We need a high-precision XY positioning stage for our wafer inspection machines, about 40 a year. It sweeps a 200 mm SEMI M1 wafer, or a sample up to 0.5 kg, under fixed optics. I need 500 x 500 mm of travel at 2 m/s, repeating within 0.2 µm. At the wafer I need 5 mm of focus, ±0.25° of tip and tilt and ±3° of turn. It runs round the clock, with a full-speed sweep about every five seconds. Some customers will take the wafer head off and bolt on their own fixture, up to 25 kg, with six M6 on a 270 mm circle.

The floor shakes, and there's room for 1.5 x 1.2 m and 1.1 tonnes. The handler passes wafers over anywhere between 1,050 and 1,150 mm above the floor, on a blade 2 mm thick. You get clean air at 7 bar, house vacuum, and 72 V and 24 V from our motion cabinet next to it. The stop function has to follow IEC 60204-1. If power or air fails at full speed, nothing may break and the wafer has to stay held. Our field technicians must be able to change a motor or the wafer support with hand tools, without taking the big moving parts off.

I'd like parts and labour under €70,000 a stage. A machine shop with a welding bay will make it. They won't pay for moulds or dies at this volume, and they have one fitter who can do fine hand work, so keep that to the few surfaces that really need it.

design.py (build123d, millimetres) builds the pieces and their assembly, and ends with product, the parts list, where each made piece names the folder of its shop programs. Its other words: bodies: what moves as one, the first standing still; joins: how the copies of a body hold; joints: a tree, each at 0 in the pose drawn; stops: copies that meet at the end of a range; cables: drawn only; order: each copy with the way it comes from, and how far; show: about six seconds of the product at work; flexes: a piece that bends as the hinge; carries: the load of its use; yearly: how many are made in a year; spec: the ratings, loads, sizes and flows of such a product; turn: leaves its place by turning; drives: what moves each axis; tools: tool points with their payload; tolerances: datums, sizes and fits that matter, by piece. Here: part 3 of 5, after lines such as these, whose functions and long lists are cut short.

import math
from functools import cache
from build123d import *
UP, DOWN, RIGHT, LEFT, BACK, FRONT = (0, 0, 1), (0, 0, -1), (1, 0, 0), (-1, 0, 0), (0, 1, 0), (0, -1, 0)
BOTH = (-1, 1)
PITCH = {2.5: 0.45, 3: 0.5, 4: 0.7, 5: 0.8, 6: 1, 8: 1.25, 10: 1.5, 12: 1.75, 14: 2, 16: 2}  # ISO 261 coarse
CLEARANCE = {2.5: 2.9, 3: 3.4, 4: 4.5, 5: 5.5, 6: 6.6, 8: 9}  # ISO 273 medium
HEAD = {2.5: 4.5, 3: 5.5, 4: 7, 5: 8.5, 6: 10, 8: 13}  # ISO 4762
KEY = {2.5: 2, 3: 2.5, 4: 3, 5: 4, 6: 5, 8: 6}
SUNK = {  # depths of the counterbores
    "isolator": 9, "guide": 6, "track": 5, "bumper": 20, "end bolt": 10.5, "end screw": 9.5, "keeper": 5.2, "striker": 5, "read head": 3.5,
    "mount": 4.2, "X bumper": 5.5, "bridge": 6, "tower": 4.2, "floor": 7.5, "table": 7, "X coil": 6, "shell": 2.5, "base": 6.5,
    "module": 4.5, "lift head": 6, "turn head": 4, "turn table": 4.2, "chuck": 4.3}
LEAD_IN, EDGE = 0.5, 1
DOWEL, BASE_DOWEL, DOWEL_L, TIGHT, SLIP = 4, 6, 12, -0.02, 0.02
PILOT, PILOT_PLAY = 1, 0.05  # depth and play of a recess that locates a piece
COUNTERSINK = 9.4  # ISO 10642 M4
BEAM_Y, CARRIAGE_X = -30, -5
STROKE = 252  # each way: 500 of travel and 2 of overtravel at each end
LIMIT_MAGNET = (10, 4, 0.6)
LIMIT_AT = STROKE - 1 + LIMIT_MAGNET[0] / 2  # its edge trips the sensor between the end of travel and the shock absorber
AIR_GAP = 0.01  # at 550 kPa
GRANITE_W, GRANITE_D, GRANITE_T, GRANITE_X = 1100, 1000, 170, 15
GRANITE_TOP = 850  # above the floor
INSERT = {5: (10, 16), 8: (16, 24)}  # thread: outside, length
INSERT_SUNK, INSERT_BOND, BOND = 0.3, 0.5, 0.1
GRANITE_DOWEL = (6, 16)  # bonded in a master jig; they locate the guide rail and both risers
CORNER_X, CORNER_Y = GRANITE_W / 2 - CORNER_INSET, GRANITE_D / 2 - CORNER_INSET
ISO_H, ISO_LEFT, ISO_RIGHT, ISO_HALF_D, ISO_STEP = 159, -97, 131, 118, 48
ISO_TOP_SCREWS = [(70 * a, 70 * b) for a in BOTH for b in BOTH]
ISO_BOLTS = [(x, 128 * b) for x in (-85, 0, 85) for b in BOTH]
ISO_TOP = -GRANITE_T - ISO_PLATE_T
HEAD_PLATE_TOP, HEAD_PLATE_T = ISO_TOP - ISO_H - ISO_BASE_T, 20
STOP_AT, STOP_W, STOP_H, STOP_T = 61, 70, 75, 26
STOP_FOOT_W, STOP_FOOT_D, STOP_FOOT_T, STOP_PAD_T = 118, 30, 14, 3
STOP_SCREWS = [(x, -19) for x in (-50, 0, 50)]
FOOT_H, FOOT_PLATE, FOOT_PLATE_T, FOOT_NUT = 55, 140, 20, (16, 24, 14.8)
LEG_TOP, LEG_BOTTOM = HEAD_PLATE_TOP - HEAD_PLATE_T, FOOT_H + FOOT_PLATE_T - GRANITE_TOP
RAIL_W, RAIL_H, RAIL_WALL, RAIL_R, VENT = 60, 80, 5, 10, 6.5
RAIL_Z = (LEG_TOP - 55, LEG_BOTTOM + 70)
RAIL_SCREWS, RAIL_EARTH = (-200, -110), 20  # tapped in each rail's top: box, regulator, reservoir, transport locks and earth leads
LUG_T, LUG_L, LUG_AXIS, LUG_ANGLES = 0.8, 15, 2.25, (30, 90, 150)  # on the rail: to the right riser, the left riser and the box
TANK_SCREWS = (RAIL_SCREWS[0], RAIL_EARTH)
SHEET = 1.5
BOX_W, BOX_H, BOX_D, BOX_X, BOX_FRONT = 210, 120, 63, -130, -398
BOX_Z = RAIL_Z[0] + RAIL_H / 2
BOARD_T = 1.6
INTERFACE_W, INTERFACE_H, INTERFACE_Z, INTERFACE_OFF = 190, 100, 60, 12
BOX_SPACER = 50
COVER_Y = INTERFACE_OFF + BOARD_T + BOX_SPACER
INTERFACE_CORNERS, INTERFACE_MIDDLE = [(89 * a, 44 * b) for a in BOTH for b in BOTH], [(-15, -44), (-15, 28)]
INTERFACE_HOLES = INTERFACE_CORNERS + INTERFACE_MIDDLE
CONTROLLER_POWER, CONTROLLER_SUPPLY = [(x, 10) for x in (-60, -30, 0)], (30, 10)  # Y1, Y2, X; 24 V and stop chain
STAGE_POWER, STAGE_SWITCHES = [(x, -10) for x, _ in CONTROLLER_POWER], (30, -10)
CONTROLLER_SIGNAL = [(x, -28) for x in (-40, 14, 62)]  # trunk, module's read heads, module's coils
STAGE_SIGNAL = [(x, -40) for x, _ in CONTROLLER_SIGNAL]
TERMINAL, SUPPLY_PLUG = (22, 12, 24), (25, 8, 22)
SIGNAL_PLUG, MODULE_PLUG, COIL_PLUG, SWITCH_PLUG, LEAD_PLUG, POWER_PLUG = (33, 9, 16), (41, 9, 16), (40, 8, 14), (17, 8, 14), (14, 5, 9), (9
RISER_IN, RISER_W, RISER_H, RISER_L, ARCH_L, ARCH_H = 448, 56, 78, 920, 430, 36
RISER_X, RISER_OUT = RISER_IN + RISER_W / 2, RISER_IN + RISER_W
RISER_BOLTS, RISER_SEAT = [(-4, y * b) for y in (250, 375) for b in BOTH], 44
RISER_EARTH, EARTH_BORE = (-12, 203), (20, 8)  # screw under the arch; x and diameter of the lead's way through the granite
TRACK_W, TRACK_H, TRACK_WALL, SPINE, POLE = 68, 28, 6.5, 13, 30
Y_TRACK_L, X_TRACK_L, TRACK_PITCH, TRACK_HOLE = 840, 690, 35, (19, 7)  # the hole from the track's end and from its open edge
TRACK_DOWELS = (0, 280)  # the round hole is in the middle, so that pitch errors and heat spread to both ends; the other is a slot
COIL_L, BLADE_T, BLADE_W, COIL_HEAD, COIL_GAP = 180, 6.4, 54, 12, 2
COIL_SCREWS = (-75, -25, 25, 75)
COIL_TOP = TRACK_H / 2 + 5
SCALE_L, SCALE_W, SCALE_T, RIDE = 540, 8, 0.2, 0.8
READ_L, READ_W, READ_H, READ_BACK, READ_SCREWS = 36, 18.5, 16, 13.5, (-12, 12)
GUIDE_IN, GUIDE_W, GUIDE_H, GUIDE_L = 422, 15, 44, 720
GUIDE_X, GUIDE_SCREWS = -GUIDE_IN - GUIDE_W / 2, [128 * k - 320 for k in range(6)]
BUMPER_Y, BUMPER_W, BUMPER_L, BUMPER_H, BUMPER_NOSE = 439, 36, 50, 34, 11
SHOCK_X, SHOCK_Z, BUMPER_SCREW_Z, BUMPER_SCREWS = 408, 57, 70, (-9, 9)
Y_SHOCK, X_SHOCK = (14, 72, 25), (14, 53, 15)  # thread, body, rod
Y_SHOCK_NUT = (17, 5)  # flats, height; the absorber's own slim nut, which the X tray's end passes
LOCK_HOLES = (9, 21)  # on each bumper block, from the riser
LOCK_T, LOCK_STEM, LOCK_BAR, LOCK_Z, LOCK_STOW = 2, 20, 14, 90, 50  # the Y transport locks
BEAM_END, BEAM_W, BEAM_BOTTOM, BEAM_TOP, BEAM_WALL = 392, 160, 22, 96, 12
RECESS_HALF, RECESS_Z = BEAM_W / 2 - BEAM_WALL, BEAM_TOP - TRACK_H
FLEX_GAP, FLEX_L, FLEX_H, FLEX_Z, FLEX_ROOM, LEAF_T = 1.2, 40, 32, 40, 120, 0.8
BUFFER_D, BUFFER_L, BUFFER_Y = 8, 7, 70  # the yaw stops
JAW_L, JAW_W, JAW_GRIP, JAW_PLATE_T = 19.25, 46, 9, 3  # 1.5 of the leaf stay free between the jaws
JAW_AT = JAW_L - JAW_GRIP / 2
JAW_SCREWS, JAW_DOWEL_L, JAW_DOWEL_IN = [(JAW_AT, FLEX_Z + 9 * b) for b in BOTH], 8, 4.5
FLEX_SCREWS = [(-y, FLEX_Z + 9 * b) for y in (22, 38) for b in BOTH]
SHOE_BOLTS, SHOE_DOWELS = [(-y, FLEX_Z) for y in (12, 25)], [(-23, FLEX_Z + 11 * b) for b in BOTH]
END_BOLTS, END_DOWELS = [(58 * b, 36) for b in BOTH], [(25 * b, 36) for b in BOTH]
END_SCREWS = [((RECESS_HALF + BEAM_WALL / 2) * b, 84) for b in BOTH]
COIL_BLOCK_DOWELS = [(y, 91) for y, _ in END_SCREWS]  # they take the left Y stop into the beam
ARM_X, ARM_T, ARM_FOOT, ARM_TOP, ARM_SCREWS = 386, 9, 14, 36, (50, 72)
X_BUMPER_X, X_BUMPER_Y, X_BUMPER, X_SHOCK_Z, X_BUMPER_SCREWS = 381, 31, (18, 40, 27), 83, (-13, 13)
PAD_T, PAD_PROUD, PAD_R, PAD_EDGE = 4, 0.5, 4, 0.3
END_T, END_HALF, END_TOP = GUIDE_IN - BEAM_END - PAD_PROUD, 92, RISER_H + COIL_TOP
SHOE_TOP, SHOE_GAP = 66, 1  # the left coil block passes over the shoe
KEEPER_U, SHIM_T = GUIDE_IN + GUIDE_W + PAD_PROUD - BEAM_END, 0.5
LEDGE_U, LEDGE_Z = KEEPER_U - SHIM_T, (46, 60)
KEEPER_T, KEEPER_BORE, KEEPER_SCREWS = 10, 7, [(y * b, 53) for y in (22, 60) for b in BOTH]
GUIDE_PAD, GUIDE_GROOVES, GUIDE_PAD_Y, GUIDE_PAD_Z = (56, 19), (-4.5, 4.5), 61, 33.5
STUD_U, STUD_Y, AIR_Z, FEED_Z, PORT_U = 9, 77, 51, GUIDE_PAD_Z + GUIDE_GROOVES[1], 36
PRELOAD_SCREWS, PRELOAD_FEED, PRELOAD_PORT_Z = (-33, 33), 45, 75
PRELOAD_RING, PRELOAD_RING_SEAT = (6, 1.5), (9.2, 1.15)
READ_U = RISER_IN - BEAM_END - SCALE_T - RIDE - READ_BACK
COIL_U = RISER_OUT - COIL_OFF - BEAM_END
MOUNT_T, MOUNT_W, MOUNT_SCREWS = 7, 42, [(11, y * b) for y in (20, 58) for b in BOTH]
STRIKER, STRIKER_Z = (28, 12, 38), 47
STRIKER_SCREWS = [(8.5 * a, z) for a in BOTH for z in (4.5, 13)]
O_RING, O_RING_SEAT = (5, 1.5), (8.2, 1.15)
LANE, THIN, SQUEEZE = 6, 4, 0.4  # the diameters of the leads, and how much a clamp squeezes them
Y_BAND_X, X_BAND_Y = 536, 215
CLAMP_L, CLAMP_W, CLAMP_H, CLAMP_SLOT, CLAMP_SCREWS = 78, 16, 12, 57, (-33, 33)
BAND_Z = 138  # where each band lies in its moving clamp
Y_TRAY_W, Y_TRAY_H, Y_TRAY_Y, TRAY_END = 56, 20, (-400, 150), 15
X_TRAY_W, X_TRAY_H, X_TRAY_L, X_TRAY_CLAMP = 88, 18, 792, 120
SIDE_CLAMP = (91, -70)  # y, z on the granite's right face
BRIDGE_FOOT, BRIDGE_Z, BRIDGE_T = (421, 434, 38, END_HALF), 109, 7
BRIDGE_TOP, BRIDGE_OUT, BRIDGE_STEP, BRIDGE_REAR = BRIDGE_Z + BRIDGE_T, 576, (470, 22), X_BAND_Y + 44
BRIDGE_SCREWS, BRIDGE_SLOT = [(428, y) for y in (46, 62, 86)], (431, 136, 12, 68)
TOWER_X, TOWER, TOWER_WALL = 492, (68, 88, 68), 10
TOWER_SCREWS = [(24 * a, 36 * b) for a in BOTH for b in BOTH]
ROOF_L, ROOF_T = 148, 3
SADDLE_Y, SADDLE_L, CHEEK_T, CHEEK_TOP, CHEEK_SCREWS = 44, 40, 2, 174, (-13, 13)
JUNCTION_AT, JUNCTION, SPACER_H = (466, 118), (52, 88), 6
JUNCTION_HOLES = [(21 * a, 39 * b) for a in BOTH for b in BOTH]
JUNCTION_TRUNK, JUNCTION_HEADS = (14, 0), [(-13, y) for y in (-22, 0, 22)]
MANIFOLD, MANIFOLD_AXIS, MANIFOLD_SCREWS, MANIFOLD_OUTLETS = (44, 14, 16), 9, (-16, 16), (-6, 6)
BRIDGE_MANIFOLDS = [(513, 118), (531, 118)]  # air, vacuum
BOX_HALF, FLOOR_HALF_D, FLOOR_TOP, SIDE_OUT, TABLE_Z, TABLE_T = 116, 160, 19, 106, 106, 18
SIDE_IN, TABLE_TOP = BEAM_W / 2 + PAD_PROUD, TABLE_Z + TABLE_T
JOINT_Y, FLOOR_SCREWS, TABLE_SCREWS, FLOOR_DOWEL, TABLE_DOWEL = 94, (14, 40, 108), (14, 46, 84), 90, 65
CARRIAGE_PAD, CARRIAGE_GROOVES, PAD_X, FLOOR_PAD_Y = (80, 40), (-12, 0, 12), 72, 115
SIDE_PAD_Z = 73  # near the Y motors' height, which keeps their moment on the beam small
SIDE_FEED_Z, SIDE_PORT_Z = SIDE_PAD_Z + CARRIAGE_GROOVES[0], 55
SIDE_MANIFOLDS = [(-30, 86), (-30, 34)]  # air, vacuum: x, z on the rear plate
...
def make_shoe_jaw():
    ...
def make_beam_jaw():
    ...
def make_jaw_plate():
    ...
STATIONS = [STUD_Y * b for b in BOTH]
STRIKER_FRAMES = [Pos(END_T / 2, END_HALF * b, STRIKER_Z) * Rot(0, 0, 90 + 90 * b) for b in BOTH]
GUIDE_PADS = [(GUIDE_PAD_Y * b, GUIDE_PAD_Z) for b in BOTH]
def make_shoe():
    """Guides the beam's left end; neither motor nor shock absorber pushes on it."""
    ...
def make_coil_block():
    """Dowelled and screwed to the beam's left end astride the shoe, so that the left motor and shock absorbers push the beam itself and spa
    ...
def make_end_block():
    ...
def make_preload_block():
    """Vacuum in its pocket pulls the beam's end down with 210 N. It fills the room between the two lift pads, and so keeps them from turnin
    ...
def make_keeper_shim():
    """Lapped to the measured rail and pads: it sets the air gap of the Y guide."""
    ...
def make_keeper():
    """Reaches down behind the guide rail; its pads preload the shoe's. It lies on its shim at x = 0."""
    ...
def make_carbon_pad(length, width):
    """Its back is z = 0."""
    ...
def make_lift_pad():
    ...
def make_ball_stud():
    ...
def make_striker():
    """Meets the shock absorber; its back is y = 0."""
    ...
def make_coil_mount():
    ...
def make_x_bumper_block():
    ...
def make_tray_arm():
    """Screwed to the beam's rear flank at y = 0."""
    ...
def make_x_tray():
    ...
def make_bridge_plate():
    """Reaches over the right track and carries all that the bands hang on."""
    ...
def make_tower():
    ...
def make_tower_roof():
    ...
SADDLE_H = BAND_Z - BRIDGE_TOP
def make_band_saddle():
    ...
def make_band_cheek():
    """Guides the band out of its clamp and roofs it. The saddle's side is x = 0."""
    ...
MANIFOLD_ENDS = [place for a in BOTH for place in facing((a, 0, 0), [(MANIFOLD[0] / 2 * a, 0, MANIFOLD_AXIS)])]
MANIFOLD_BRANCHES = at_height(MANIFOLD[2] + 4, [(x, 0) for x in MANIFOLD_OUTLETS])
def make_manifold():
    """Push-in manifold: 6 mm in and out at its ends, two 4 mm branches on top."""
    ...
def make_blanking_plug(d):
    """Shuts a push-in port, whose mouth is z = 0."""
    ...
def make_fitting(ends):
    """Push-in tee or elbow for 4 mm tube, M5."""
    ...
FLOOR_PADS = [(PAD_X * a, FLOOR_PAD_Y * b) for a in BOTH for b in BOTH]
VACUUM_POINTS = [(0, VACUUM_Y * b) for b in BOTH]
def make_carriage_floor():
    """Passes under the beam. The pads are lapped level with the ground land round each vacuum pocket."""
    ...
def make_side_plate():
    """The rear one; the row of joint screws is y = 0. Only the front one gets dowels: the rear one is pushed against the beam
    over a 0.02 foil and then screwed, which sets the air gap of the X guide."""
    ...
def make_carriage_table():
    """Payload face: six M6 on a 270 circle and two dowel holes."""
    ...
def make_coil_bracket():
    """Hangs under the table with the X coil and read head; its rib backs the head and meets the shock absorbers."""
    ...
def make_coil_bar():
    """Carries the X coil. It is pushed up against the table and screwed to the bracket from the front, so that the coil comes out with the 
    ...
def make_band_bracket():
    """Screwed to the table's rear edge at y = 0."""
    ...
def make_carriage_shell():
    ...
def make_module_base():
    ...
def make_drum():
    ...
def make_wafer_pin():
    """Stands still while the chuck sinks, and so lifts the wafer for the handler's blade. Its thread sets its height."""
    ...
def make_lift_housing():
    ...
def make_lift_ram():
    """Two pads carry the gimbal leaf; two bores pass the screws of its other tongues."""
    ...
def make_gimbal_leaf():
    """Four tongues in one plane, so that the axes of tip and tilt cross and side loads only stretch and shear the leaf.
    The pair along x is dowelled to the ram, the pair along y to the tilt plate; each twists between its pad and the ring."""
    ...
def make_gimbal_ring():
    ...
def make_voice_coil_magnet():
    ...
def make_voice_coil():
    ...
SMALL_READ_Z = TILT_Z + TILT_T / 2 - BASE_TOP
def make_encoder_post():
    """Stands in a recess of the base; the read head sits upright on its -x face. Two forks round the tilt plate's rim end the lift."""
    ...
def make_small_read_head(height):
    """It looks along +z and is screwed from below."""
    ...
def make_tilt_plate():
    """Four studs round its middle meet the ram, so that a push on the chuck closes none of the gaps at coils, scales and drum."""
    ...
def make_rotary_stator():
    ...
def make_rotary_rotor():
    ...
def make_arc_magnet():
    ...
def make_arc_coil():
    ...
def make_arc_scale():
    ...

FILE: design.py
def make_turn_table():
    top = TURN_Z + TURN_T
    with BuildPart() as table:
        add(turned((0, TURN_Z + PILOT), (ROTOR_D / 2, TURN_Z + PILOT), (ROTOR_D / 2, TURN_Z + 0.3), (ROTOR_D / 2 + 0.3, TURN_Z), (TURN_R, TURN_Z), (TURN_R, top), (0, top)))
        for at in SEATS + [(0, PORT_R)]:
            post(16, top, CHUCK_Z, at)
        cut(at_height(CHUCK_Z, SEATS), through(4, CHUCK_Z - TURN_Z))
        cut(at_height(TURN_Z, [TURN_PIN_AT], DOWN), dowel_hole(TIGHT, TURN_PIN[0]))
        cut(within(PIN_FRAMES, [Pos(0, 0, top)]), slot(*PIN_SLOT, TURN_T))
        cut(at_height(top, ROTOR_POINTS) + within(ARC_FRAMES, at_height(top, ARC_POINTS)), counterbored(4, SUNK["turn table"], TURN_T))
        cut(at_height(CHUCK_Z, [(0, PORT_R)]), through(*O_RING_SEAT))
        cut(at_height(CHUCK_Z, [(0, PORT_R)]), through(5, CHUCK_Z - TURN_Z))
    return table.part


PIN_ISLAND = [size + 2 * PIN_LAND for size in PIN_SLOT]


def make_chuck():
    width, depth = GROOVE
    with BuildPart() as chuck:
        post(2 * CHUCK_R, CHUCK_Z, CHUCK_TOP)
        chamfer(chuck.edges(), EDGE)
        cut(at_height(CHUCK_TOP, [(0, 0)]), led_in(FACE_D + BOND, FACE_T))
        with Locations(*within(PIN_FRAMES, [Pos(0, 0, CHUCK_TOP)])):
            add(slot(*PIN_ISLAND, FACE_T))  # these lands keep the vacuum from the pins' slots
            add(slot(*PIN_SLOT, CHUCK_TOP - CHUCK_Z), mode=Mode.SUBTRACT)
        with BuildSketch(Plane.XY.offset(CHUCK_TOP - FACE_T)):
            for r in GROOVE_RINGS[::-1]:
                Circle(r + width / 2)
                Circle(r - width / 2, mode=Mode.SUBTRACT)
            with PolarLocations((GROOVE_RINGS[0] + GROOVE_RINGS[-1]) / 2, 3, 30):
                Rectangle(GROOVE_RINGS[-1] - GROOVE_RINGS[0], width)
        extrude(amount=-depth, mode=Mode.SUBTRACT)
        cut(at_height(CHUCK_TOP, [(0, PORT_R)]), through(2, CHUCK_TOP - CHUCK_Z))
        cut(at_height(CHUCK_TOP, SEATS), counterbored(4, SUNK["chuck"], CHUCK_TOP - CHUCK_Z))
    return chuck.part


def make_chuck_face():
    with BuildPart() as face:
        post(FACE_D, CHUCK_TOP - FACE_T, CHUCK_TOP)
        cut(within(PIN_FRAMES, [Pos(0, 0, CHUCK_TOP)]), slot(PIN_ISLAND[0] + 2 * BOND, PIN_ISLAND[1] + 2 * BOND, FACE_T))
    return face.part


def make_wafer_valve():
    """Switches the chuck between vacuum and open air by a pulse, and stays so without power; its solenoid is at the side."""
    width, length, height = VALVE
    with BuildPart() as valve:
        Box(width, length, height, align=(Align.CENTER, Align.CENTER, Align.MIN))
        block(width / 2, width / 2 + 14, -6, 6, 2, height - 2)
        for y in VALVE_PORTS:
            post(8, height, height + 4, (0, y))
        cut(at_height(height, [(0, y) for y in VALVE_SCREWS]), through(CLEARANCE[3], height))
    return valve.part


# Standard parts

def hex_socket(key, top, depth):
    with BuildPart() as socket:
        with BuildSketch(Plane.XY.offset(top)):
            RegularPolygon(key / 2, 6, major_radius=False)
        extrude(amount=-depth)
    return socket.part


def shank(d, length):
    tip = min(0.12 * d, 0.6)
    return [(0, -length), (d / 2 - tip, -length), (d / 2, tip - length)]


@cache
def cap_screw(d, length):
    head = HEAD[d] / 2
    with BuildPart() as screw:
        add(turned(*shank(d, length), (d / 2, 0), (head, 0), (head, 0.9 * d), (0.9 * head, d), (0, d)))
        add(hex_socket(KEY[d], d, 0.55 * d), mode=Mode.SUBTRACT)
    return screw.part


@cache
def button_screw(d, length):
    with BuildPart() as screw:
        add(turned(*shank(d, length), (d / 2, 0), (0.95 * d, 0), (0.95 * d, 0.08 * d), (0.86 * d, 0.22 * d), (0.4 * d, 0.55 * d), (0, 0.55 * d)))
        add(hex_socket({3: 2, 4: 2.5, 5: 3}[d], 0.55 * d, 0.35 * d), mode=Mode.SUBTRACT)
    return screw.part


def hex_screw(d, length, flats, head):
    with BuildPart() as screw:
        add(turned(*shank(d, length), (d / 2, 0), (0, 0)))
        with BuildSketch():
            RegularPolygon(flats / 2, 6, major_radius=False)
        extrude(amount=head)
    return screw.part


def countersunk_screw(d, length):
    with BuildPart() as screw:
        add(turned(*shank(d, length), (d / 2, -0.62 * d), (1.12 * d, 0), (0, 0)))
        add(hex_socket(2.5, 0, 0.44 * d), mode=Mode.SUBTRACT)
    return screw.part


def set_screw(d, length):
    with BuildPart() as screw:
        add(turned(*shank(d, length), (d / 2, 0), (0, 0)))
        add(hex_socket(d / 2, 0, 0.39 * d), mode=Mode.SUBTRACT)
    return screw.part


def hex_nut(d, flats, height, stud=0):
    """A nut, or with a stud a male and female spacer."""
    with BuildPart() as nut:
        with BuildSketch():
            RegularPolygon(flats / 2, 6, major_radius=False)
        extrude(amount=height)
        cut(at_height(height, [(0, 0)]), through(d, min(height - 1, 8) if stud else height))
        if stud:
            post(d, -stud, 0)
    return nut.part


def clinch_nut():
    return turned((2.5, -0.9), (3.2, -0.9), (3.2, 0), (4.35, 0), (4.35, 2), (2.5, 2))


def dowel(d, length):
    return turned((0, 0), (0.4 * d, 0), (d / 2, 0.1 * d), (d / 2, length - 0.1 * d), (0.4 * d, length), (0, length))


def o_ring(bore, cord):
    with BuildPart() as ring:
        Torus((bore + cord) / 2, cord / 2)
    return ring.part


# Where the copies sit. Pairs are listed left first.

STAGE = Pos(0, 0, GRANITE_TOP)
BEAM = STAGE * Pos(0, BEAM_Y, AIR_GAP)
CARRIAGE = BEAM * Pos(CARRIAGE_X, 0)
CORNER_SIGNS = [(1, -1), (1, 1), (-1, 1), (-1, -1)]
CORNERS = [STAGE * Pos(GRANITE_X + CORNER_X * a, CORNER_Y * b) * Rot(0, 0, 90 + 90 * b) for a, b in CORNER_SIGNS]
ISOLATORS = [corner * Pos(0, 0, ISO_TOP - ISO_H) for corner in CORNERS]
ISO_PLATES = [STAGE * Pos(GRANITE_X + CORNER_X * a, CORNER_Y * b, -GRANITE_T) * Rot(0, 0, 90 * k) for k, (a, b) in enumerate(CORNER_SIGNS)]
STOPS = within(ISO_PLATES, STOP_FRAMES)
LONG_RAILS = [STAGE * Pos(GRANITE_X, CORNER_Y * b, z) for b in BOTH for z in RAIL_Z]
SHORT_RAILS = [STAGE * Pos(GRANITE_X + CORNER_X * a, 0, z) * Rot(0, 0, 90) for a in BOTH for z in RAIL_Z]
REGULATOR = SHORT_RAILS[0] * Pos(sum(RAIL_SCREWS) / 2, 0, RAIL_H / 2)
TANK = SHORT_RAILS[1] * Pos(sum(TANK_SCREWS) / 2, 0, RAIL_H / 2)
STOWED = [within([rail], at_height(RAIL_H / 2, [(x, 0) for x in RAIL_SCREWS])) for rail in LONG_RAILS[2:]]  # the transport locks wait on the rear rails
BOX = STAGE * Pos(BOX_X, BOX_FRONT, BOX_Z)
RISERS = within([STAGE], RISER_FRAMES)
EARTHS = [LONG_RAILS[0] * Pos(RAIL_EARTH, 0, RAIL_H / 2), BOX * Pos(*BOX_EARTH, BOX_H) * Rot(0, 0, 90),
          *[riser * at_height(ARCH_H, [(RISER_EARTH[0], -RISER_EARTH[1] * a)], DOWN)[0] for riser, a in zip(RISERS, BOTH)]]
Y_TRACKS = [riser * Pos(RISER_W / 2, 0, RISER_H) * Rot(0, 0, 90) for riser in RISERS]
X_TRACK = BEAM * Pos(0, -RECESS_HALF, RECESS_Z)
BUMPERS = within(RISERS, [Pos(-RISER_W / 2, BUMPER_Y * b) for b in BOTH])
SHOCK_TIP = STROKE + END_HALF + STRIKER[1]
ENDS = [BEAM * Pos(-BEAM_END, 0) * Rot(0, 0, 180), BEAM * Pos(BEAM_END, 0)]
JAWS = [BEAM * Pos(-BEAM_END, 0), BEAM * Pos(FLEX_SEAT, 0) * Rot(0, 0, 180)]  # shoe's, beam's
KEEPER = ENDS[0] * Pos(KEEPER_U, 0)
PRELOADS = [BEAM * Pos((BEAM_END + STUD_U) * a, 0) for a in BOTH]
MOTOR_COILS = within(ENDS, [Pos(COIL_U, 0, END_TOP) * Rot(0, 0, 90)]) + [CARRIAGE * Pos(0, X_COIL_Y, RECESS_Z + COIL_TOP)]
STRIKERS = within(ENDS, STRIKER_FRAMES)
X_BUMPERS = [BEAM * Pos(X_BUMPER_X * a, X_BUMPER_Y, RECESS_Z) for a in BOTH]
X_TRAY = BEAM * Pos(0, X_BAND_Y, ARM_TOP)
TOWER_AT, SADDLE = BEAM * Pos(TOWER_X, X_BAND_Y, BRIDGE_TOP), BEAM * Pos(Y_BAND_X, SADDLE_Y, BRIDGE_TOP)
JUNCTION_BOARD, BOARD_AT = BEAM * Pos(*JUNCTION_AT, BRIDGE_TOP + SPACER_H), CARRIAGE * Pos(0, BOARD_Y, BASE_TOP + SPACER_H)
MANIFOLDS = [BEAM * Pos(*at, BRIDGE_TOP) * Rot(0, 0, 90) for at in BRIDGE_MANIFOLDS] + within([CARRIAGE], facing(BACK, [(x, SIDE_OUT, z) for x, z in SIDE_MANIFOLDS]))
CLAMPS = [STAGE * facing(RIGHT, [(GRANITE_RIGHT, *SIDE_CLAMP)])[0], SADDLE * Pos(0, 0, SADDLE_H), X_TRAY * Pos(X_TRAY_CLAMP, 0, SHEET) * Rot(0, 0, 90),
          CARRIAGE * Pos(BAND_BRACKET_X, X_BAND_Y, BAND_Z) * Rot(0, 0, 90)]
SIDES = [CARRIAGE * Rot(0, 0, angle) for angle in (180, 0)]  # front, rear
MODULE, PLATFORM = CARRIAGE * Pos(0, 0, BASE_TOP), CARRIAGE * Pos(0, 0, TILT_TOP)
STATION_FRAMES, ARCS = within([MODULE], COIL_FRAMES), within([PLATFORM], ARC_FRAMES)
X_HEAD = CARRIAGE * Pos(0, X_READ_Y, READ_SEAT) * Rot(0, 0, 90) * Rot(180, 0, 0)
X_SCALE_Z, Y_SCALE_Z, MAGNET_OFF = READ_SEAT - READ_H / 2, LEDGE_Z[1] + READ_H / 2, 6.2
HALF_DOWEL = Pos(0, 0, -DOWEL_L / 2)
FLUSH = (COUNTERSINK - 2.24 * 4) / 2  # a countersunk head lies so far below the face


def clamp_screws(k):
    return within([CLAMPS[k]], at_height(CLAMP_H, [(x, 0) for x in CLAMP_SCREWS]))


def dowels(frames, places):
    return [place * HALF_DOWEL for place in within(frames, places)]


AT = {
    "Leg": within(CORNERS, [Pos(0, 0, LEG_BOTTOM)]),
    "Long rail": LONG_RAILS,
    "Short rail": SHORT_RAILS,
    "Head plate": within(CORNERS, [Pos(0, 0, HEAD_PLATE_TOP)]),
    "Foot plate": within(CORNERS, [Pos(0, 0, LEG_BOTTOM)]),
    "Levelling foot": within(CORNERS, [Pos(0, 0, -GRANITE_TOP)]),

    "Foot nut": within(CORNERS, [Pos(0, 0, FOOT_H - GRANITE_TOP - FOOT_NUT[2])]),
    "Isolator base": within(CORNERS, [Pos(0, 0, HEAD_PLATE_TOP)]),
    "Isolator": ISOLATORS,
    "Isolator bolt": within(ISOLATORS, at_height(0, ISO_BOLTS)),
    "Isolator plate": ISO_PLATES,
    "Isolator screw": within(ISO_PLATES, at_height(-SUNK["isolator"], ISO_TOP_SCREWS)),
    "Stop bracket": STOPS,
    "Stop pad": within(STOPS, facing(FRONT, [(0, 0, STOP_H / 2 + 1.5)])),
    "Stop screw": within(STOPS, at_height(STOP_FOOT_T, STOP_SCREWS)),
    "Regulator screw": within(SHORT_RAILS[:1], at_height(RAIL_H / 2 + 3, [(x, 0) for x in RAIL_SCREWS])),
    "Reservoir screw": within([TANK], at_height(3, [(x, 0) for x in TANK_FEET])),
    "Lock bracket": within(STOWED[1], [Pos(0, -LOCK_STOW)]),
    "Lock flange screw": within(STOWED[1], [Pos(0, 0, LOCK_T)]),
    "Lock bar screw": within([BUMPERS[0], BUMPERS[3]], at_height(RISER_H, [(-x, 0) for x in LOCK_HOLES])),
    "X lock screw": STOWED[0],
    "Box screw": within([BOX], at_height(SHEET, BOX_SCREWS)),
    "Box standoff": within([BOX], facing(BACK, [(x, 0, INTERFACE_Z + z) for x, z in INTERFACE_HOLES])),
    "Terminal plug": within([BOX], on_interface(CONTROLLER_POWER, FRONT) + on_interface(STAGE_POWER, BACK)),
    "Supply plug": within([BOX], on_interface([CONTROLLER_SUPPLY], FRONT)),
    "Switch plug": within([BOX], on_interface([STAGE_SWITCHES], BACK)),
    **{name: within([BOX], on_interface([CONTROLLER_SIGNAL[k]], FRONT) + on_interface([STAGE_SIGNAL[k]], BACK)) + [far_end] for k, (name, far_end) in enumerate((
        ("Signal plug", JUNCTION_BOARD * Pos(*JUNCTION_TRUNK, BOARD_T) * Rot(0, 0, 90)),
        ("Module plug", BOARD_AT * Pos(*MODULE_SIGNAL, BOARD_T)),
        ("Coil plug", BOARD_AT * Pos(*MODULE_POWER, BOARD_T))))},
    "Box spacer": within([BOX], on_interface(INTERFACE_CORNERS, BACK)),
    "Interface screw": within([BOX], on_interface(INTERFACE_MIDDLE, BACK)),
    "Cover screw": within([BOX], facing(BACK, [(x, COVER_Y + SHEET, INTERFACE_Z + z) for x, z in INTERFACE_CORNERS])),
    "Earth lug": [EARTHS[0] * Pos(0, 0, k * LUG_T) * Rot(0, 0, angle) for k, angle in enumerate(LUG_ANGLES)] + EARTHS[1:],
    "Earth screw": [EARTHS[0] * Pos(0, 0, len(LUG_ANGLES) * LUG_T)] + within(EARTHS[1:], [Pos(0, 0, LUG_T)]),
    "Large insert": within([STAGE], LARGE_INSERTS),
    "Small insert": within([STAGE], SMALL_INSERTS),
    "Granite dowel": [STAGE * place * Pos(0, 0, DOWEL_L / 2 - GRANITE_DOWEL[1]) for place in GRANITE_DOWELS],
    "Guide screw": within([STAGE], at_height(GUIDE_H - SUNK["guide"], [(GUIDE_X, y) for y in GUIDE_SCREWS])),
    "Riser": RISERS,
    "Riser bolt": within(RISERS, at_height(RISER_SEAT, RISER_BOLTS)),
    "Y magnet track": Y_TRACKS,
    "Track dowel": dowels(Y_TRACKS + [X_TRACK], at_height(0, [(x, SPINE / 2) for x in TRACK_DOWELS])),
    "Y track screw": within(Y_TRACKS, at_height(TRACK_H - SUNK["track"], [(x, SPINE / 2) for x in track_screws(Y_TRACK_L)])),
    "X track screw": within([X_TRACK], at_height(TRACK_H - SUNK["track"], [(x, SPINE / 2) for x in track_screws(X_TRACK_L)])),
    "Scale": within(RISERS, facing(LEFT, [(-RISER_W / 2, 0, Y_SCALE_Z)])) + within([BEAM], facing(FRONT, [(0, RECESS_HALF, X_SCALE_Z)])),
    "Limit magnet": within(RISERS[1:], facing(LEFT, [(-RISER_W / 2, LIMIT_AT * b, Y_SCALE_Z - MAGNET_OFF) for b in BOTH]))
    + within([BEAM], facing(FRONT, [(LIMIT_AT * a, RECESS_HALF, X_SCALE_Z + MAGNET_OFF) for a in BOTH])),
    "Bumper block": BUMPERS,
    "Bumper screw": within(BUMPERS, facing(LEFT, [(SUNK["bumper"] - BUMPER_L, y, BUMPER_SCREW_Z) for y in BUMPER_SCREWS])),
    "Y shock absorber": [riser * facing((0, -b, 0), [(SHOCK_X - RISER_X, SHOCK_TIP * b, SHOCK_Z)])[0] for riser in RISERS for b in BOTH],
    "Y shock nut": [riser * facing((0, -b, 0), [(SHOCK_X - RISER_X, (BUMPER_Y - BUMPER_W / 2) * b, SHOCK_Z)])[0] for riser in RISERS for b in BOTH],
    "Y tray screw": within([STAGE], at_height(SHEET, Y_TRAY_SCREWS)),
    "Band clamp": CLAMPS,
    "Side clamp screw": clamp_screws(0),
    "Saddle screw": clamp_screws(1),
    "Tray clamp screw": clamp_screws(2),
    "Carriage clamp screw": clamp_screws(3),
    "Yaw buffer": within([BEAM], facing(LEFT, [(BUFFER_SEAT, BUFFER_Y * b, FLEX_Z) for b in BOTH])),
    "Jaw dowel": within(JAWS, facing(FRONT, [(JAW_AT, LEAF_T / 2 + JAW_DOWEL_IN, FLEX_Z)])),
    "Jaw plate": within(JAWS, facing(FRONT, [(JAW_AT, -LEAF_T / 2, FLEX_Z)])),
    "Jaw screw": within(JAWS, facing(FRONT, [(x, -LEAF_T / 2 - JAW_PLATE_T, z) for x, z in JAW_SCREWS])),
    "Flexure screw": within([BEAM], facing(LEFT, [(FLEX_SEAT - JAW_L, y, z) for y, z in FLEX_SCREWS])),
    "End dowel": dowels(ENDS[:1], facing(RIGHT, [(0, y, z) for y, z in SHOE_DOWELS])) + dowels(ENDS[1:], facing(RIGHT, [(0, y, z) for y, z in END_DOWELS])),
    "Coil block dowel": dowels(ENDS[:1], facing(RIGHT, [(-FLEX_GAP, y, z) for y, z in COIL_BLOCK_DOWELS])),
    "Shoe bolt": within(ENDS[:1], facing(RIGHT, [(END_T - SUNK["end bolt"], y, z) for y, z in SHOE_BOLTS])),
    "End bolt": within(ENDS[1:], facing(RIGHT, [(END_T - SUNK["end bolt"], y, z) for y, z in END_BOLTS])),
    "End screw": within(ENDS, facing(RIGHT, [(END_T - SUNK["end screw"], y, z) for y, z in END_SCREWS])),
    "End plug": within(ENDS[1:], facing(RIGHT, [(LEDGE_U, y, AIR_Z) for y in STATIONS])),
    "Guide pad": within(ENDS[:1], facing(RIGHT, [(END_T + PAD_PROUD - PAD_T, y, z) for y, z in GUIDE_PADS]))
    + within([KEEPER], facing(LEFT, [(PAD_T - PAD_PROUD, y, z) for y, z in GUIDE_PADS])),
    "Keeper ring": within([KEEPER], facing(RIGHT, [(O_RING_SEAT[1] / 2 - SHIM_T, y, AIR_Z) for y in STATIONS])),
    "Keeper plug": within([KEEPER], at_height(LEDGE_Z[1], [(KEEPER_BORE, y) for y in STATIONS])),
    "Keeper screw": within([KEEPER], facing(RIGHT, [(KEEPER_T - SUNK["keeper"], y, z) for y, z in KEEPER_SCREWS])),
    "Lift pad": within(ENDS, at_height(0, [(STUD_U, y) for y in STATIONS])),
    "Ball stud": within(ENDS, at_height(0, [(STUD_U, y) for y in STATIONS])),
    "Stud nut": within(ENDS, at_height(BEAM_BOTTOM, [(STUD_U, y) for y in STATIONS], DOWN)),
    "Preload block": PRELOADS,
    "Preload ring": within(PRELOADS, [Pos(0, PRELOAD_FEED, BEAM_BOTTOM - PRELOAD_RING_SEAT[1] / 2)]),
    "Preload screw": within(PRELOADS, at_height(PAD_PROUD + FLUSH, [(0, y) for y in PRELOAD_SCREWS], DOWN)),
    "Vacuum elbow": [PRELOADS[0] * Pos(0, PRELOAD_FEED, SHOE_TOP) * Rot(0, 0, 90), ENDS[1] * facing(RIGHT, [(END_T, PRELOAD_FEED, PRELOAD_PORT_Z)])[0]],
    "Striker": STRIKERS,
    "Striker screw": within(STRIKERS, facing(FRONT, [(x, SUNK["striker"] - STRIKER[1], z) for x, z in STRIKER_SCREWS])),
    "Read head": within(ENDS, [Pos(READ_U, 0, LEDGE_Z[1])]) + [X_HEAD],
    "Read head screw": within(within(ENDS, [Pos(READ_U, 0, LEDGE_Z[1])]) + [X_HEAD], at_height(READ_H - SUNK["read head"], [(0, y) for y in READ_SCREWS])),
    "Coil mount": within(ENDS, [Pos(0, 0, END_TOP)]),
    "Mount screw": within(ENDS, at_height(END_TOP + MOUNT_T - SUNK["mount"], MOUNT_SCREWS)),
    "Motor coil": MOTOR_COILS,
    "Motor plug": [MOTOR_COILS[0] * Rot(0, 0, 180) * Pos(COIL_L / 2, 0), MOTOR_COILS[1] * Pos(COIL_L / 2, 0)],
    "Y coil screw": within(ENDS, at_height(END_TOP + MOUNT_T - SUNK["mount"], [(COIL_U, y) for y in COIL_SCREWS])),
    "Air tee": [BEAM * Pos((BEAM_END + PORT_U) * a, STUD_Y, LEDGE_Z[1]) * Rot(0, 0, 90) for a in BOTH]
    + within([CARRIAGE], facing(BACK, [(x, SIDE_OUT, SIDE_PORT_Z) for x in (-PAD_X, PAD_X)]) + facing(FRONT, [(PAD_X, -SIDE_OUT, SIDE_PORT_Z)])
             + at_height(FLOOR_TOP, VACUUM_POINTS[1:])) + within([MODULE], LIFT_PORT),
    "Air elbow": [BEAM * Pos((BEAM_END + PORT_U) * a, -STUD_Y, LEDGE_Z[1]) * Rot(0, 0, 90) for a in BOTH]
    + within([CARRIAGE], facing(FRONT, [(-PAD_X, -SIDE_OUT, SIDE_PORT_Z)]) + at_height(FLOOR_TOP, VACUUM_POINTS[:1]))
    + within([PLATFORM], ROTARY_PORT) + within([CARRIAGE], at_height(TURN_Z, [(0, PORT_R)], DOWN)),
    "X bumper block": X_BUMPERS,
    "X bumper screw": within(X_BUMPERS, at_height(X_BUMPER[2] - SUNK["X bumper"], [(0, y) for y in X_BUMPER_SCREWS])),
    "X shock absorber": [BEAM * facing((-a, 0, 0), [((STROKE + BRACKET_HALF) * a, X_BUMPER_Y, X_SHOCK_Z)])[0] for a in BOTH],
    "X shock nut": [BEAM * facing((-a, 0, 0), [((X_BUMPER_X - X_BUMPER[0] / 2) * a, X_BUMPER_Y, X_SHOCK_Z)])[0] for a in BOTH],
    "Tray arm": [BEAM * Pos(ARM_X * a, BEAM_W / 2 - AIR_GAP) for a in BOTH],
    "Arm screw": within([BEAM], facing(BACK, [(ARM_X * a, BEAM_W / 2 - AIR_GAP + ARM_FOOT, z) for a in BOTH for z in ARM_SCREWS])),
    "X tray screw": within([X_TRAY], at_height(SHEET, [(ARM_X * a, y) for a in BOTH for y in CLAMP_SCREWS])),
    "Tray nut": within([X_TRAY], at_height(0, [(X_TRAY_CLAMP, y) for y in CLAMP_SCREWS], DOWN)),
    "Bridge screw": within([BEAM], at_height(BRIDGE_TOP - SUNK["bridge"], BRIDGE_SCREWS)),
    "Tower screw": within([TOWER_AT], at_height(SUNK["tower"] - BRIDGE_T, TOWER_SCREWS, DOWN)),
    "Roof screw": within([TOWER_AT], at_height(TOWER[2] + ROOF_T, TOWER_SCREWS)),
    "Cheek screw": within([SADDLE], facing(LEFT, [(-CLAMP_L / 2 - CHEEK_T, y, SADDLE_H / 2) for y in CHEEK_SCREWS])),
    "Board spacer": within([JUNCTION_BOARD], at_height(-SPACER_H, JUNCTION_HOLES)) + within([BOARD_AT], at_height(-SPACER_H, MODULE_HOLES)),
    "Board screw": within([JUNCTION_BOARD], at_height(BOARD_T, JUNCTION_HOLES)) + within([BOARD_AT], at_height(BOARD_T, MODULE_HOLES)),
    "Head plug": [JUNCTION_BOARD * Pos(x, y, BOARD_T) * Rot(0, 0, 90) for x, y in JUNCTION_HEADS] + within([BOARD_AT], at_height(BOARD_T, MODULE_HEADS)),
    "Power plug": within([BOARD_AT], at_height(BOARD_T, MODULE_COILS)),
    "Manifold": MANIFOLDS,
    "Manifold screw": within(MANIFOLDS, at_height(MANIFOLD[2], [(x, 0) for x in MANIFOLD_SCREWS])),
    "Blanking plug": within(MANIFOLDS[2:], MANIFOLD_ENDS[:1]),
    "Floor pad": [CARRIAGE * place * Rot(0, 0, 90) for place in at_height(PAD_T, FLOOR_PADS, DOWN)],
    "Side plate": within(SIDES, [Pos(0, JOINT_Y)]),
    "Side pad": within(SIDES, facing(FRONT, [(PAD_X * a, BEAM_W / 2 + PAD_T, SIDE_PAD_Z) for a in BOTH])),
    "Floor ring": within([CARRIAGE], at_height(FLOOR_TOP - O_RING_SEAT[1] / 2, JOINT_AIR)),
    "Floor dowel": dowels([CARRIAGE], at_height(FLOOR_TOP, FLOOR_DOWELS)),
    "Table dowel": dowels([CARRIAGE], at_height(TABLE_Z, TABLE_DOWELS)),
    "Bracket dowel": dowels([CARRIAGE], at_height(TABLE_Z, BRACKET_DOWELS)),
    "Floor screw": within([CARRIAGE], at_height(PAD_PROUD + SUNK["floor"], JOINT_FLOOR, DOWN)),
    "Table screw": within([CARRIAGE], at_height(TABLE_TOP - SUNK["table"], JOINT_TABLE)),
    "Bracket screw": within([CARRIAGE], at_height(TABLE_TOP - SUNK["table"], BRACKET_SCREWS)),
    "X coil screw": within([CARRIAGE], at_height(TABLE_Z - SUNK["X coil"], [(x, X_COIL_Y) for x in COIL_SCREWS])),
    "Coil bar screw": within([CARRIAGE], facing(FRONT, [(x, BAR_Y[0], BAR_Z) for x in BAR_SCREWS])),
    "Band bracket screw": within([CARRIAGE], facing(BACK, [(BAND_BRACKET_X + x, TABLE_REAR + BAND_BRACKET_T, TABLE_MID) for x in BAND_BRACKET_SCREWS])),
    "Shell screw": [CARRIAGE * place for a in BOTH for place in facing((a, 0, 0), [((SHELL_PLAN[1][0] - SUNK["shell"]) * a, y, TABLE_MID) for y in SHELL_SCREWS])],
    "Base dowel": dowels([CARRIAGE], at_height(TABLE_TOP, BASE_DOWELS)),
    "Base bolt": within([CARRIAGE], at_height(BASE_TOP - SUNK["base"], BASE_BOLTS)),
    "Drum screw": [CARRIAGE * place * Pos(0, 0, -FLUSH) for place in RADIAL],
    "Valve screw": within([MODULE], at_height(VALVE[2], VALVE_POINTS)),
    "Wafer pin": within([CARRIAGE], at_height(PIN_Z[0], PIN_POINTS)),
    "Pin nut": within([MODULE], at_height(0, PIN_POINTS)),
    "Housing dowel": dowels([MODULE], at_height(0, [LIFT_DOWEL])),
    "Lift screw": within([MODULE], at_height(SUNK["module"] - BASE_T, LIFT_SCREWS, DOWN)),
    "Voice coil magnet": within(STATION_FRAMES, [Pos(COIL_R, 0, -PILOT)]),
    "Voice coil": within(STATION_FRAMES, [Pos(COIL_R, 0, -PILOT)]),
    "Magnet screw": within(STATION_FRAMES, at_height(SUNK["module"] - BASE_T, CUP_POINTS, DOWN)),
    "Voice coil screw": within(STATION_FRAMES, at_height(TILT_TOP - BASE_TOP - SUNK["module"], CUP_POINTS)),
    "Encoder post": within(STATION_FRAMES, [Pos(POST_R, 0)]),
    "Post screw": within(STATION_FRAMES, at_height(SUNK["module"] - BASE_T, [(POST_R, y) for y in POST_SCREWS], DOWN)),
    "Lift head": within(STATION_FRAMES, [facing(LEFT, [(POST_R - POST[0] / 2, 0, SMALL_READ_Z)])[0] * Rot(0, 0, 90)]),
    "Lift head screw": within(STATION_FRAMES, facing(RIGHT, [(POST_R + POST[0] / 2 - SUNK["lift head"], 0, SMALL_READ_Z + z) for z in POST_SCREWS])),
    "Lift scale": within(STATION_FRAMES, facing(RIGHT, [(TILT_FLAT, 0, SMALL_READ_Z)])),
    "Leaf dowel": within([CARRIAGE], at_height(LEAF_Z - LEAF_DOWEL_IN, RAM_DOWELS) + at_height(LEAF_Z + LEAF_T + LEAF_DOWEL_IN, BOSS_DOWELS, DOWN)),
    "Ram screw": within([CARRIAGE], at_height(LEAF_Z + LEAF_T, RAM_SCREWS)),
    "Ring screw": within([CARRIAGE], at_height(LEAF_Z + LEAF_T, RING_POINTS)),
    "Boss screw": within([CARRIAGE], at_height(LEAF_Z, BOSS_SCREWS, DOWN)),
    "Rotary screw": within([PLATFORM], at_height(SUNK["module"] - TILT_T, ROTARY_POINTS, DOWN)),
    "Arc magnet": ARCS,
    "Arc coil": ARCS,
    "Arc magnet screw": within(ARCS, at_height(SUNK["module"] - TILT_T, ARC_POINTS, DOWN)),
    "Arc coil screw": within(ARCS, at_height(TURN_Z + TURN_T - SUNK["turn table"] - TILT_TOP, ARC_POINTS)),
    "Turn head screw": within([PLATFORM], at_height(SUNK["turn head"] - TILT_T, TURN_READ_POINTS, DOWN)),
    "Rotor screw": within([CARRIAGE], at_height(TURN_Z + TURN_T - SUNK["turn table"], ROTOR_POINTS)),
    "Chuck screw": within([CARRIAGE], at_height(CHUCK_TOP - SUNK["chuck"], SEATS)),
}
TURN_HEAD_H = TURN_Z - SCALE_T - RIDE - TILT_TOP


def placed(piece, name):
    return [place * piece for place in AT[name]]


if __name__ == "__main__":
    assembly = Compound(children=[
        STAGE * make_granite(),  # Granite-1
        *placed(make_insert(8), "Large insert"),  # Large insert
        *placed(make_insert(5), "Small insert"),  # Small insert
        *placed(dowel(*GRANITE_DOWEL), "Granite dowel"),  # Granite dowel
        *placed(make_leg(), "Leg"),  # Leg
        *placed(make_long_rail(), "Long rail"),  # Long rail
        *placed(make_short_rail(), "Short rail"),  # Short rail
        *placed(make_head_plate(), "Head plate"),  # Head plate
        *placed(make_foot_plate(), "Foot plate"),  # Foot plate
        *placed(make_levelling_foot(), "Levelling foot"),  # Levelling foot
        *placed(hex_nut(*FOOT_NUT), "Foot nut"),  # Foot nut
        *placed(make_isolator_base(), "Isolator base"),  # Isolator base
        *placed(make_isolator(), "Isolator"),  # Isolator
        *placed(cap_screw(8, 30), "Isolator bolt"),  # Isolator bolt
        *placed(make_isolator_plate(), "Isolator plate"),  # Isolator plate
        *placed(cap_screw(8, 20), "Isolator screw"),  # Isolator screw
        *placed(make_stop_bracket(), "Stop bracket"),  # Stop bracket
        *placed(make_stop_pad(), "Stop pad"),  # Stop pad
        *placed(cap_screw(8, 30), "Stop screw"),  # Stop screw
        REGULATOR * make_regulator(),  # Regulator-1
        *placed(cap_screw(5, 8), "Regulator screw"),  # Regulator screw
        TANK * make_air_reservoir(),  # Air reservoir-1
        *placed(cap_screw(5, 8), "Reservoir screw"),  # Reservoir screw
        *placed(make_lock_bracket(), "Lock bracket"),  # Lock bracket
        *placed(cap_screw(5, 10), "Lock flange screw"),  # Lock flange screw
        *placed(cap_screw(3, 8), "Lock bar screw"),  # Lock bar screw
        *placed(hex_screw(5, 40, 8, 3.5), "X lock screw"),  # X lock screw
        BOX * make_box_panel(),  # Box panel-1
        *placed(cap_screw(5, 8), "Box screw"),  # Box screw
        *placed(turned((1.5, 0), (2.1, 0), (2.1, INTERFACE_OFF), (1.5, INTERFACE_OFF)), "Box standoff"),  # Box standoff
        BOX * facing(FRONT, [(0, INTERFACE_OFF + BOARD_T, INTERFACE_Z)])[0] * make_interface_board(),  # Interface board-1
        *placed(make_plug(TERMINAL, 4), "Terminal plug"),  # Terminal plug
        *placed(make_plug(SIGNAL_PLUG, 10), "Signal plug"),  # Signal plug
        *placed(make_plug(MODULE_PLUG, 13), "Module plug"),  # Module plug
        *placed(make_plug(COIL_PLUG, 10), "Coil plug"),  # Coil plug
        *placed(make_plug(SUPPLY_PLUG, 6), "Supply plug"),  # Supply plug
        *placed(make_plug(SWITCH_PLUG, 4), "Switch plug"),  # Switch plug
        *placed(hex_nut(3, 5.5, BOX_SPACER, 6), "Box spacer"),  # Box spacer
        *placed(button_screw(3, 6), "Interface screw"),  # Interface screw
        BOX * make_box_cover(),  # Box cover-1
        *placed(button_screw(3, 6), "Cover screw"),  # Cover screw
        BOX * facing(FRONT, [(BOX_SLOT[0], COVER_Y + SHEET + GLAND[2], INTERFACE_Z + BOX_SLOT[1])])[0] * make_box_gland(),  # Box gland-1
        BOX * at_height(BOX_H - SHEET, [BOX_EARTH], DOWN)[0] * clinch_nut(),  # Earth nut-1
        *placed(make_earth_lug(), "Earth lug"),  # Earth lug
        *placed(cap_screw(5, 8), "Earth screw"),  # Earth screw
        STAGE * Pos(GUIDE_X, 0) * make_guide_rail(),  # Guide rail-1
        *placed(cap_screw(5, 50), "Guide screw"),  # Guide screw
        *placed(make_riser(), "Riser"),  # Riser
        *placed(cap_screw(8, 60), "Riser bolt"),  # Riser bolt
        *placed(make_magnet_track(Y_TRACK_L), "Y magnet track"),  # Y magnet track
        *placed(dowel(DOWEL, DOWEL_L), "Track dowel"),  # Track dowel
        *placed(cap_screw(4, 30), "Y track screw"),  # Y track screw
        *placed(make_strip(SCALE_L, SCALE_W, SCALE_T), "Scale"),  # Scale
        *placed(make_strip(*LIMIT_MAGNET), "Limit magnet"),  # Limit magnet
        *placed(make_bumper_block(), "Bumper block"),  # Bumper block
        *placed(cap_screw(5, 40), "Bumper screw"),  # Bumper screw
        *placed(make_shock_absorber(*Y_SHOCK), "Y shock absorber"),  # Y shock absorber
        *placed(hex_nut(Y_SHOCK[0], *Y_SHOCK_NUT), "Y shock nut"),  # Y shock nut

        STAGE * Pos(Y_BAND_X, sum(Y_TRAY_Y) / 2) * Rot(0, 0, 90) * make_y_tray(),  # Y tray-1
        *placed(button_screw(5, 12), "Y tray screw"),  # Y tray screw
        *placed(make_band_clamp(), "Band clamp"),  # Band clamp
        *placed(cap_screw(5, 25), "Side clamp screw"),  # Side clamp screw
        BEAM * make_beam(),  # Beam-1
        X_TRACK * make_magnet_track(X_TRACK_L),  # X magnet track-1
        *placed(cap_screw(4, 30), "X track screw"),  # X track screw
        JAWS[0] * facing(FRONT, [(FLEX_L / 2, LEAF_T / 2, FLEX_Z)])[0] * make_yaw_flexure(),  # Yaw flexure-1
        JAWS[0] * make_shoe_jaw(),  # Shoe jaw-1
        JAWS[1] * make_beam_jaw(),  # Beam jaw-1
        *placed(make_jaw_plate(), "Jaw plate"),  # Jaw plate
        *placed(dowel(DOWEL, JAW_DOWEL_L), "Jaw dowel"),  # Jaw dowel
        *placed(turned((0, 0), (BUFFER_D / 2, 0), (BUFFER_D / 2, BUFFER_L), (0, BUFFER_L)), "Yaw buffer"),  # Yaw buffer
        *placed(cap_screw(4, 12), "Jaw screw"),  # Jaw screw
        *placed(cap_screw(6, 30), "Flexure screw"),  # Flexure screw
        ENDS[0] * make_shoe(),  # Shoe-1
        ENDS[0] * make_coil_block(),  # Coil block-1
        ENDS[1] * make_end_block(),  # End block-1
        *placed(dowel(DOWEL, DOWEL_L), "End dowel"),  # End dowel
        *placed(dowel(DOWEL, DOWEL_L), "Coil block dowel"),  # Coil block dowel
        *placed(cap_screw(6, 35), "Shoe bolt"),  # Shoe bolt
        *placed(cap_screw(8, 35), "End bolt"),  # End bolt
        *placed(cap_screw(5, 30), "End screw"),  # End screw
        *placed(set_screw(5, 5), "End plug"),  # End plug
        KEEPER * make_keeper(),  # Keeper-1
        ENDS[0] * facing(RIGHT, [(LEDGE_U, 0, sum(LEDGE_Z) / 2)])[0] * make_keeper_shim(),  # Keeper shim-1
        *placed(make_carbon_pad(*GUIDE_PAD), "Guide pad"),  # Guide pad
        *placed(o_ring(*O_RING), "Keeper ring"),  # Keeper ring
        *placed(set_screw(3, 4), "Keeper plug"),  # Keeper plug
        *placed(cap_screw(5, 12), "Keeper screw"),  # Keeper screw
        *placed(make_lift_pad(), "Lift pad"),  # Lift pad
        *placed(make_ball_stud(), "Ball stud"),  # Ball stud
        *placed(hex_nut(8, 13, 4), "Stud nut"),  # Stud nut
        *placed(make_preload_block(), "Preload block"),  # Preload block
        *placed(o_ring(*PRELOAD_RING), "Preload ring"),  # Preload ring
        *placed(countersunk_screw(4, 30), "Preload screw"),  # Preload screw
        *placed(make_fitting(1), "Vacuum elbow"),  # Vacuum elbow
        *placed(make_striker(), "Striker"),  # Striker
        *placed(cap_screw(3, 12), "Striker screw"),  # Striker screw
        *placed(make_read_head(), "Read head"),  # Read head
        *placed(cap_screw(3, 20), "Read head screw"),  # Read head screw
        *placed(make_coil_mount(), "Coil mount"),  # Coil mount
        *placed(cap_screw(4, 10), "Mount screw"),  # Mount screw
        *placed(make_motor_coil(), "Motor coil"),  # Motor coil
        *placed(make_motor_plug(), "Motor plug"),  # Motor plug
        MOTOR_COILS[2] * Pos(COIL_L / 2, 0) * make_angled_plug(),  # Angled plug-1
        *placed(cap_screw(4, 10), "Y coil screw"),  # Y coil screw
        *placed(make_fitting(2), "Air tee"),  # Air tee
        *placed(make_fitting(1), "Air elbow"),  # Air elbow
        *placed(make_x_bumper_block(), "X bumper block"),  # X bumper block
        *placed(cap_screw(5, 30), "X bumper screw"),  # X bumper screw
        *placed(make_shock_absorber(*X_SHOCK), "X shock absorber"),  # X shock absorber
        *placed(hex_nut(14, 21, 7), "X shock nut"),  # X shock nut
        *placed(make_tray_arm(), "Tray arm"),  # Tray arm
        *placed(cap_screw(4, 20), "Arm screw"),  # Arm screw
        X_TRAY * make_x_tray(),  # X tray-1
        *placed(button_screw(4, 8), "X tray screw"),  # X tray screw
        *placed(clinch_nut(), "Tray nut"),  # Tray nut
        *placed(cap_screw(5, 16), "Tray clamp screw"),  # Tray clamp screw
        BEAM * Pos(BRIDGE_FOOT[0], 0) * make_bridge_plate(),  # Bridge plate-1
        *placed(cap_screw(5, 12), "Bridge screw"),  # Bridge screw
        TOWER_AT * make_tower(),  # Tower-1
        *placed(cap_screw(4, 12), "Tower screw"),  # Tower screw
        TOWER_AT * Pos(0, 0, TOWER[2]) * make_tower_roof(),  # Tower roof-1
        *placed(button_screw(4, 10), "Roof screw"),  # Roof screw
        SADDLE * make_band_saddle(),  # Band saddle-1
        *placed(cap_screw(5, 40), "Saddle screw"),  # Saddle screw
        SADDLE * Pos(-CLAMP_L / 2, 0) * make_band_cheek(),  # Band cheek-1
        *placed(button_screw(4, 8), "Cheek screw"),  # Cheek screw
        JUNCTION_BOARD * make_junction_board(),  # Junction board-1
        *placed(hex_nut(3, 5.5, SPACER_H, 6), "Board spacer"),  # Board spacer
        *placed(button_screw(3, 6), "Board screw"),  # Board screw
        *placed(make_plug(LEAD_PLUG, 8), "Head plug"),  # Head plug
        *placed(make_manifold(), "Manifold"),  # Manifold
        *placed(cap_screw(3, 20), "Manifold screw"),  # Manifold screw
        *placed(make_blanking_plug(LANE), "Blanking plug"),  # Blanking plug
        MANIFOLDS[3] * MANIFOLD_BRANCHES[1] * make_blanking_plug(THIN),  # Branch plug-1
        CARRIAGE * make_carriage_floor(),  # Carriage floor-1
        *placed(make_carbon_pad(*CARRIAGE_PAD), "Floor pad"),  # Floor pad
        *placed(make_side_plate(), "Side plate"),  # Side plate
        *placed(make_carbon_pad(*CARRIAGE_PAD), "Side pad"),  # Side pad
        *placed(o_ring(*O_RING), "Floor ring"),  # Floor ring
        *placed(dowel(DOWEL, DOWEL_L), "Floor dowel"),  # Floor dowel
        *placed(cap_screw(5, 20), "Floor screw"),  # Floor screw
        CARRIAGE * make_carriage_table(),  # Carriage table-1
        *placed(dowel(DOWEL, DOWEL_L), "Table dowel"),  # Table dowel
        *placed(cap_screw(5, 20), "Table screw"),  # Table screw
        CARRIAGE * make_coil_bracket(),  # Coil bracket-1
        *placed(dowel(DOWEL, DOWEL_L), "Bracket dowel"),  # Bracket dowel
        CARRIAGE * Pos(*COUPLER_AT, TABLE_Z) * make_head_coupler(),  # Head coupler-1
        *placed(cap_screw(5, 20), "Bracket screw"),  # Bracket screw
        *placed(cap_screw(4, 20), "X coil screw"),  # X coil screw
        CARRIAGE * make_coil_bar(),  # Coil bar-1
        *placed(cap_screw(4, 20), "Coil bar screw"),  # Coil bar screw
        CARRIAGE * Pos(BAND_BRACKET_X, TABLE_REAR) * make_band_bracket(),  # Band bracket-1
        *placed(cap_screw(5, 20), "Band bracket screw"),  # Band bracket screw
        *placed(cap_screw(5, 20), "Carriage clamp screw"),  # Carriage clamp screw
        CARRIAGE * make_carriage_shell(),  # Carriage shell-1
        *placed(button_screw(4, 10), "Shell screw"),  # Shell screw
        CARRIAGE * make_module_base(),  # Module base-1
        *placed(dowel(BASE_DOWEL, DOWEL_L), "Base dowel"),  # Base dowel
        *placed(cap_screw(6, 16), "Base bolt"),  # Base bolt
        CARRIAGE * make_drum(),  # Drum-1
        *placed(countersunk_screw(4, 16), "Drum screw"),  # Drum screw
        BOARD_AT * make_module_board(),  # Module board-1
        *placed(make_plug(POWER_PLUG, 2), "Power plug"),  # Power plug
        MODULE * Pos(*VALVE_AT) * make_wafer_valve(),  # Wafer valve-1
        *placed(cap_screw(3, 20), "Valve screw"),  # Valve screw
        *placed(make_wafer_pin(), "Wafer pin"),  # Wafer pin
        *placed(hex_nut(4, 7, 3.2), "Pin nut"),  # Pin nut
        *placed(dowel(DOWEL, DOWEL_L), "Housing dowel"),  # Housing dowel
        MODULE * make_lift_housing(),  # Lift housing-1
        MODULE * make_lift_ram(),  # Lift ram-1
        *placed(cap_screw(4, 16), "Lift screw"),  # Lift screw
        *placed(make_voice_coil_magnet(), "Voice coil magnet"),  # Voice coil magnet
        *placed(make_voice_coil(), "Voice coil"),  # Voice coil
        *placed(cap_screw(4, 16), "Magnet screw"),  # Magnet screw
        *placed(cap_screw(4, 12), "Voice coil screw"),  # Voice coil screw
        *placed(make_encoder_post(), "Encoder post"),  # Encoder post
        *placed(cap_screw(4, 16), "Post screw"),  # Post screw
        *placed(make_small_read_head(SMALL_READ[0]), "Lift head"),  # Lift head
        *placed(cap_screw(3, 16), "Lift head screw"),  # Lift head screw
        *placed(make_strip(*LIFT_SCALE), "Lift scale"),  # Lift scale
        CARRIAGE * Pos(0, 0, LEAF_Z) * make_gimbal_leaf(),  # Gimbal leaf-1
        CARRIAGE * Pos(0, 0, LEAF_Z - RING_T) * make_gimbal_ring(),  # Gimbal ring-1
        *placed(button_screw(3, 6), "Ram screw"),  # Ram screw
        *placed(dowel(*LEAF_DOWEL), "Leaf dowel"),  # Leaf dowel
        *placed(button_screw(3, 6), "Ring screw"),  # Ring screw
        *placed(button_screw(3, 6), "Boss screw"),  # Boss screw
        CARRIAGE * make_tilt_plate(),  # Tilt plate-1
        PLATFORM * make_rotary_stator(),  # Rotary stator-1
        PLATFORM * make_rotary_rotor(),  # Rotary rotor-1
        *placed(cap_screw(4, 12), "Rotary screw"),  # Rotary screw
        *placed(make_arc_magnet(), "Arc magnet"),  # Arc magnet
        *placed(make_arc_coil(), "Arc coil"),  # Arc coil
        *placed(cap_screw(4, 12), "Arc magnet screw"),  # Arc magnet screw
        *placed(cap_screw(4, 10), "Arc coil screw"),  # Arc coil screw
        PLATFORM * Pos(0, -TURN_READ_R) * make_small_read_head(TURN_HEAD_H),  # Turn head-1
        *placed(cap_screw(3, 12), "Turn head screw"),  # Turn head screw
        CARRIAGE * Pos(0, 0, TURN_Z) * Rot(0, 0, -90) * make_arc_scale(),  # Arc scale-1
        CARRIAGE * make_turn_table(),  # Turn table-1
        *placed(cap_screw(4, 8), "Rotor screw"),  # Rotor screw
        CARRIAGE * Pos(*TURN_PIN_AT, TURN_Z + DOWEL_L / 2 - TURN_PIN[1]) * dowel(*TURN_PIN),  # Turn pin-1
        CARRIAGE * Pos(0, PORT_R, CHUCK_Z - O_RING_SEAT[1] / 2) * o_ring(*O_RING),  # Chuck ring-1
        CARRIAGE * make_chuck(),  # Chuck-1
        CARRIAGE * make_chuck_face(),  # Chuck face-1
        *placed(cap_screw(4, 10), "Chuck screw"),  # Chuck screw
    ])


# The product

def every(*names):
    return [f"{name}-{k + 1}" for name in names for k in range(len(AT.get(name, [name])))]


def some(name, *numbers):
    return [f"{name}-{k}" for k in numbers]


def share(index, parts, *names):
    """The index-th of several equal shares of each piece's copies."""
    return [copy for name in names for k, copy in enumerate(every(name)) if k * parts // len(AT[name]) == index]


def spot(frame, point=(0, 0, 0)):
    return [round(v, 3) for v in (frame * Pos(*point)).position]


def thread(d, places, depth, male=False, pitch=None, start=0):
    return [{"male": male, "d": d, "pitch": pitch or PITCH[d], "from": spot(p, (0, 0, -start)), "to": spot(p, (0, 0, -depth))} for p in places]


def put(copies, way, travel):
    return {"put": copies, "from": list(way), "travel": travel}


def first(*copies):
    return {"put": list(copies)}


def aside(name, steps, way, travel):
    return [{"group": name, "steps": steps}, put(["@" + name], way, travel)]


def made(name, material, finish, **more):
    return {name: {"folder": name.lower().replace(" ", "_"), "material": material, "finish": finish, **more}}


def standard(size, *names, finish="stainless steel"):
    return {name: {"bought": size, "finish": finish} for name in names}


def bought(name, what, material, finish, grams, *threads):
    return {name: {"bought": what, "material": material, "finish": finish, "grams": grams, **({"threads": sum(threads, [])} if threads else {})}}


ALU, SHEET_ALU, STEEL, STAINLESS = "aluminium 6061-T6", "aluminium 5052-H32", "mild steel S235", "stainless steel 304"
BLACK, FRAME_PAINT, SHELL_PAINT = "#232227 anodised", "#1c1c1f paint", "#333136 paint"
MOTOR = "ironless linear motor, three-phase, 19.9 N/A, 87 N continuous, 298 N peak"
ISOLATOR, LIFT_PAD_NAME = "active pneumatic isolator, 250 kg, with levelling valve", "porous carbon air bearing pad 40 x 50 with hollow ball stud M8"
LIFT_BEARING, ROTARY_BEARING = "square linear air bearing 52 mm, 10 mm stroke", "rotary air bearing 100 mm"
VOICE_COIL = "voice coil motor 24 V, 6 ohm, 25 N/A, 25 N continuous, 10 mm stroke, with magnetic spring 15 N"
ARC_MOTOR = "arc voice coil motor 24 V, 4 ohm, 8 N/A, 8 N continuous, 10 degree stroke"
ORIGIN = [Location()]

# The ways of beam and guide rail and the vacuum lands are ground before coating. Their last few microns, the carbon pads, the shim,
# the table and the chuck are lapped by hand
# Screws on moving pieces get thread locker; fittings, plugs, ball studs and preload screws get thread sealant
PIECES = {
    **bought("Granite", "black granite surface plate 1100 x 1000 x 170, grade 00, drilled for inserts", "granite", "#47484b paint", 577000),
    **bought("Large insert", "threaded insert for granite M8, 16 x 24", STAINLESS, "stainless steel", 28, thread(8, ORIGIN, INSERT[8][1] + INSERT_SUNK, start=INSERT_SUNK)),
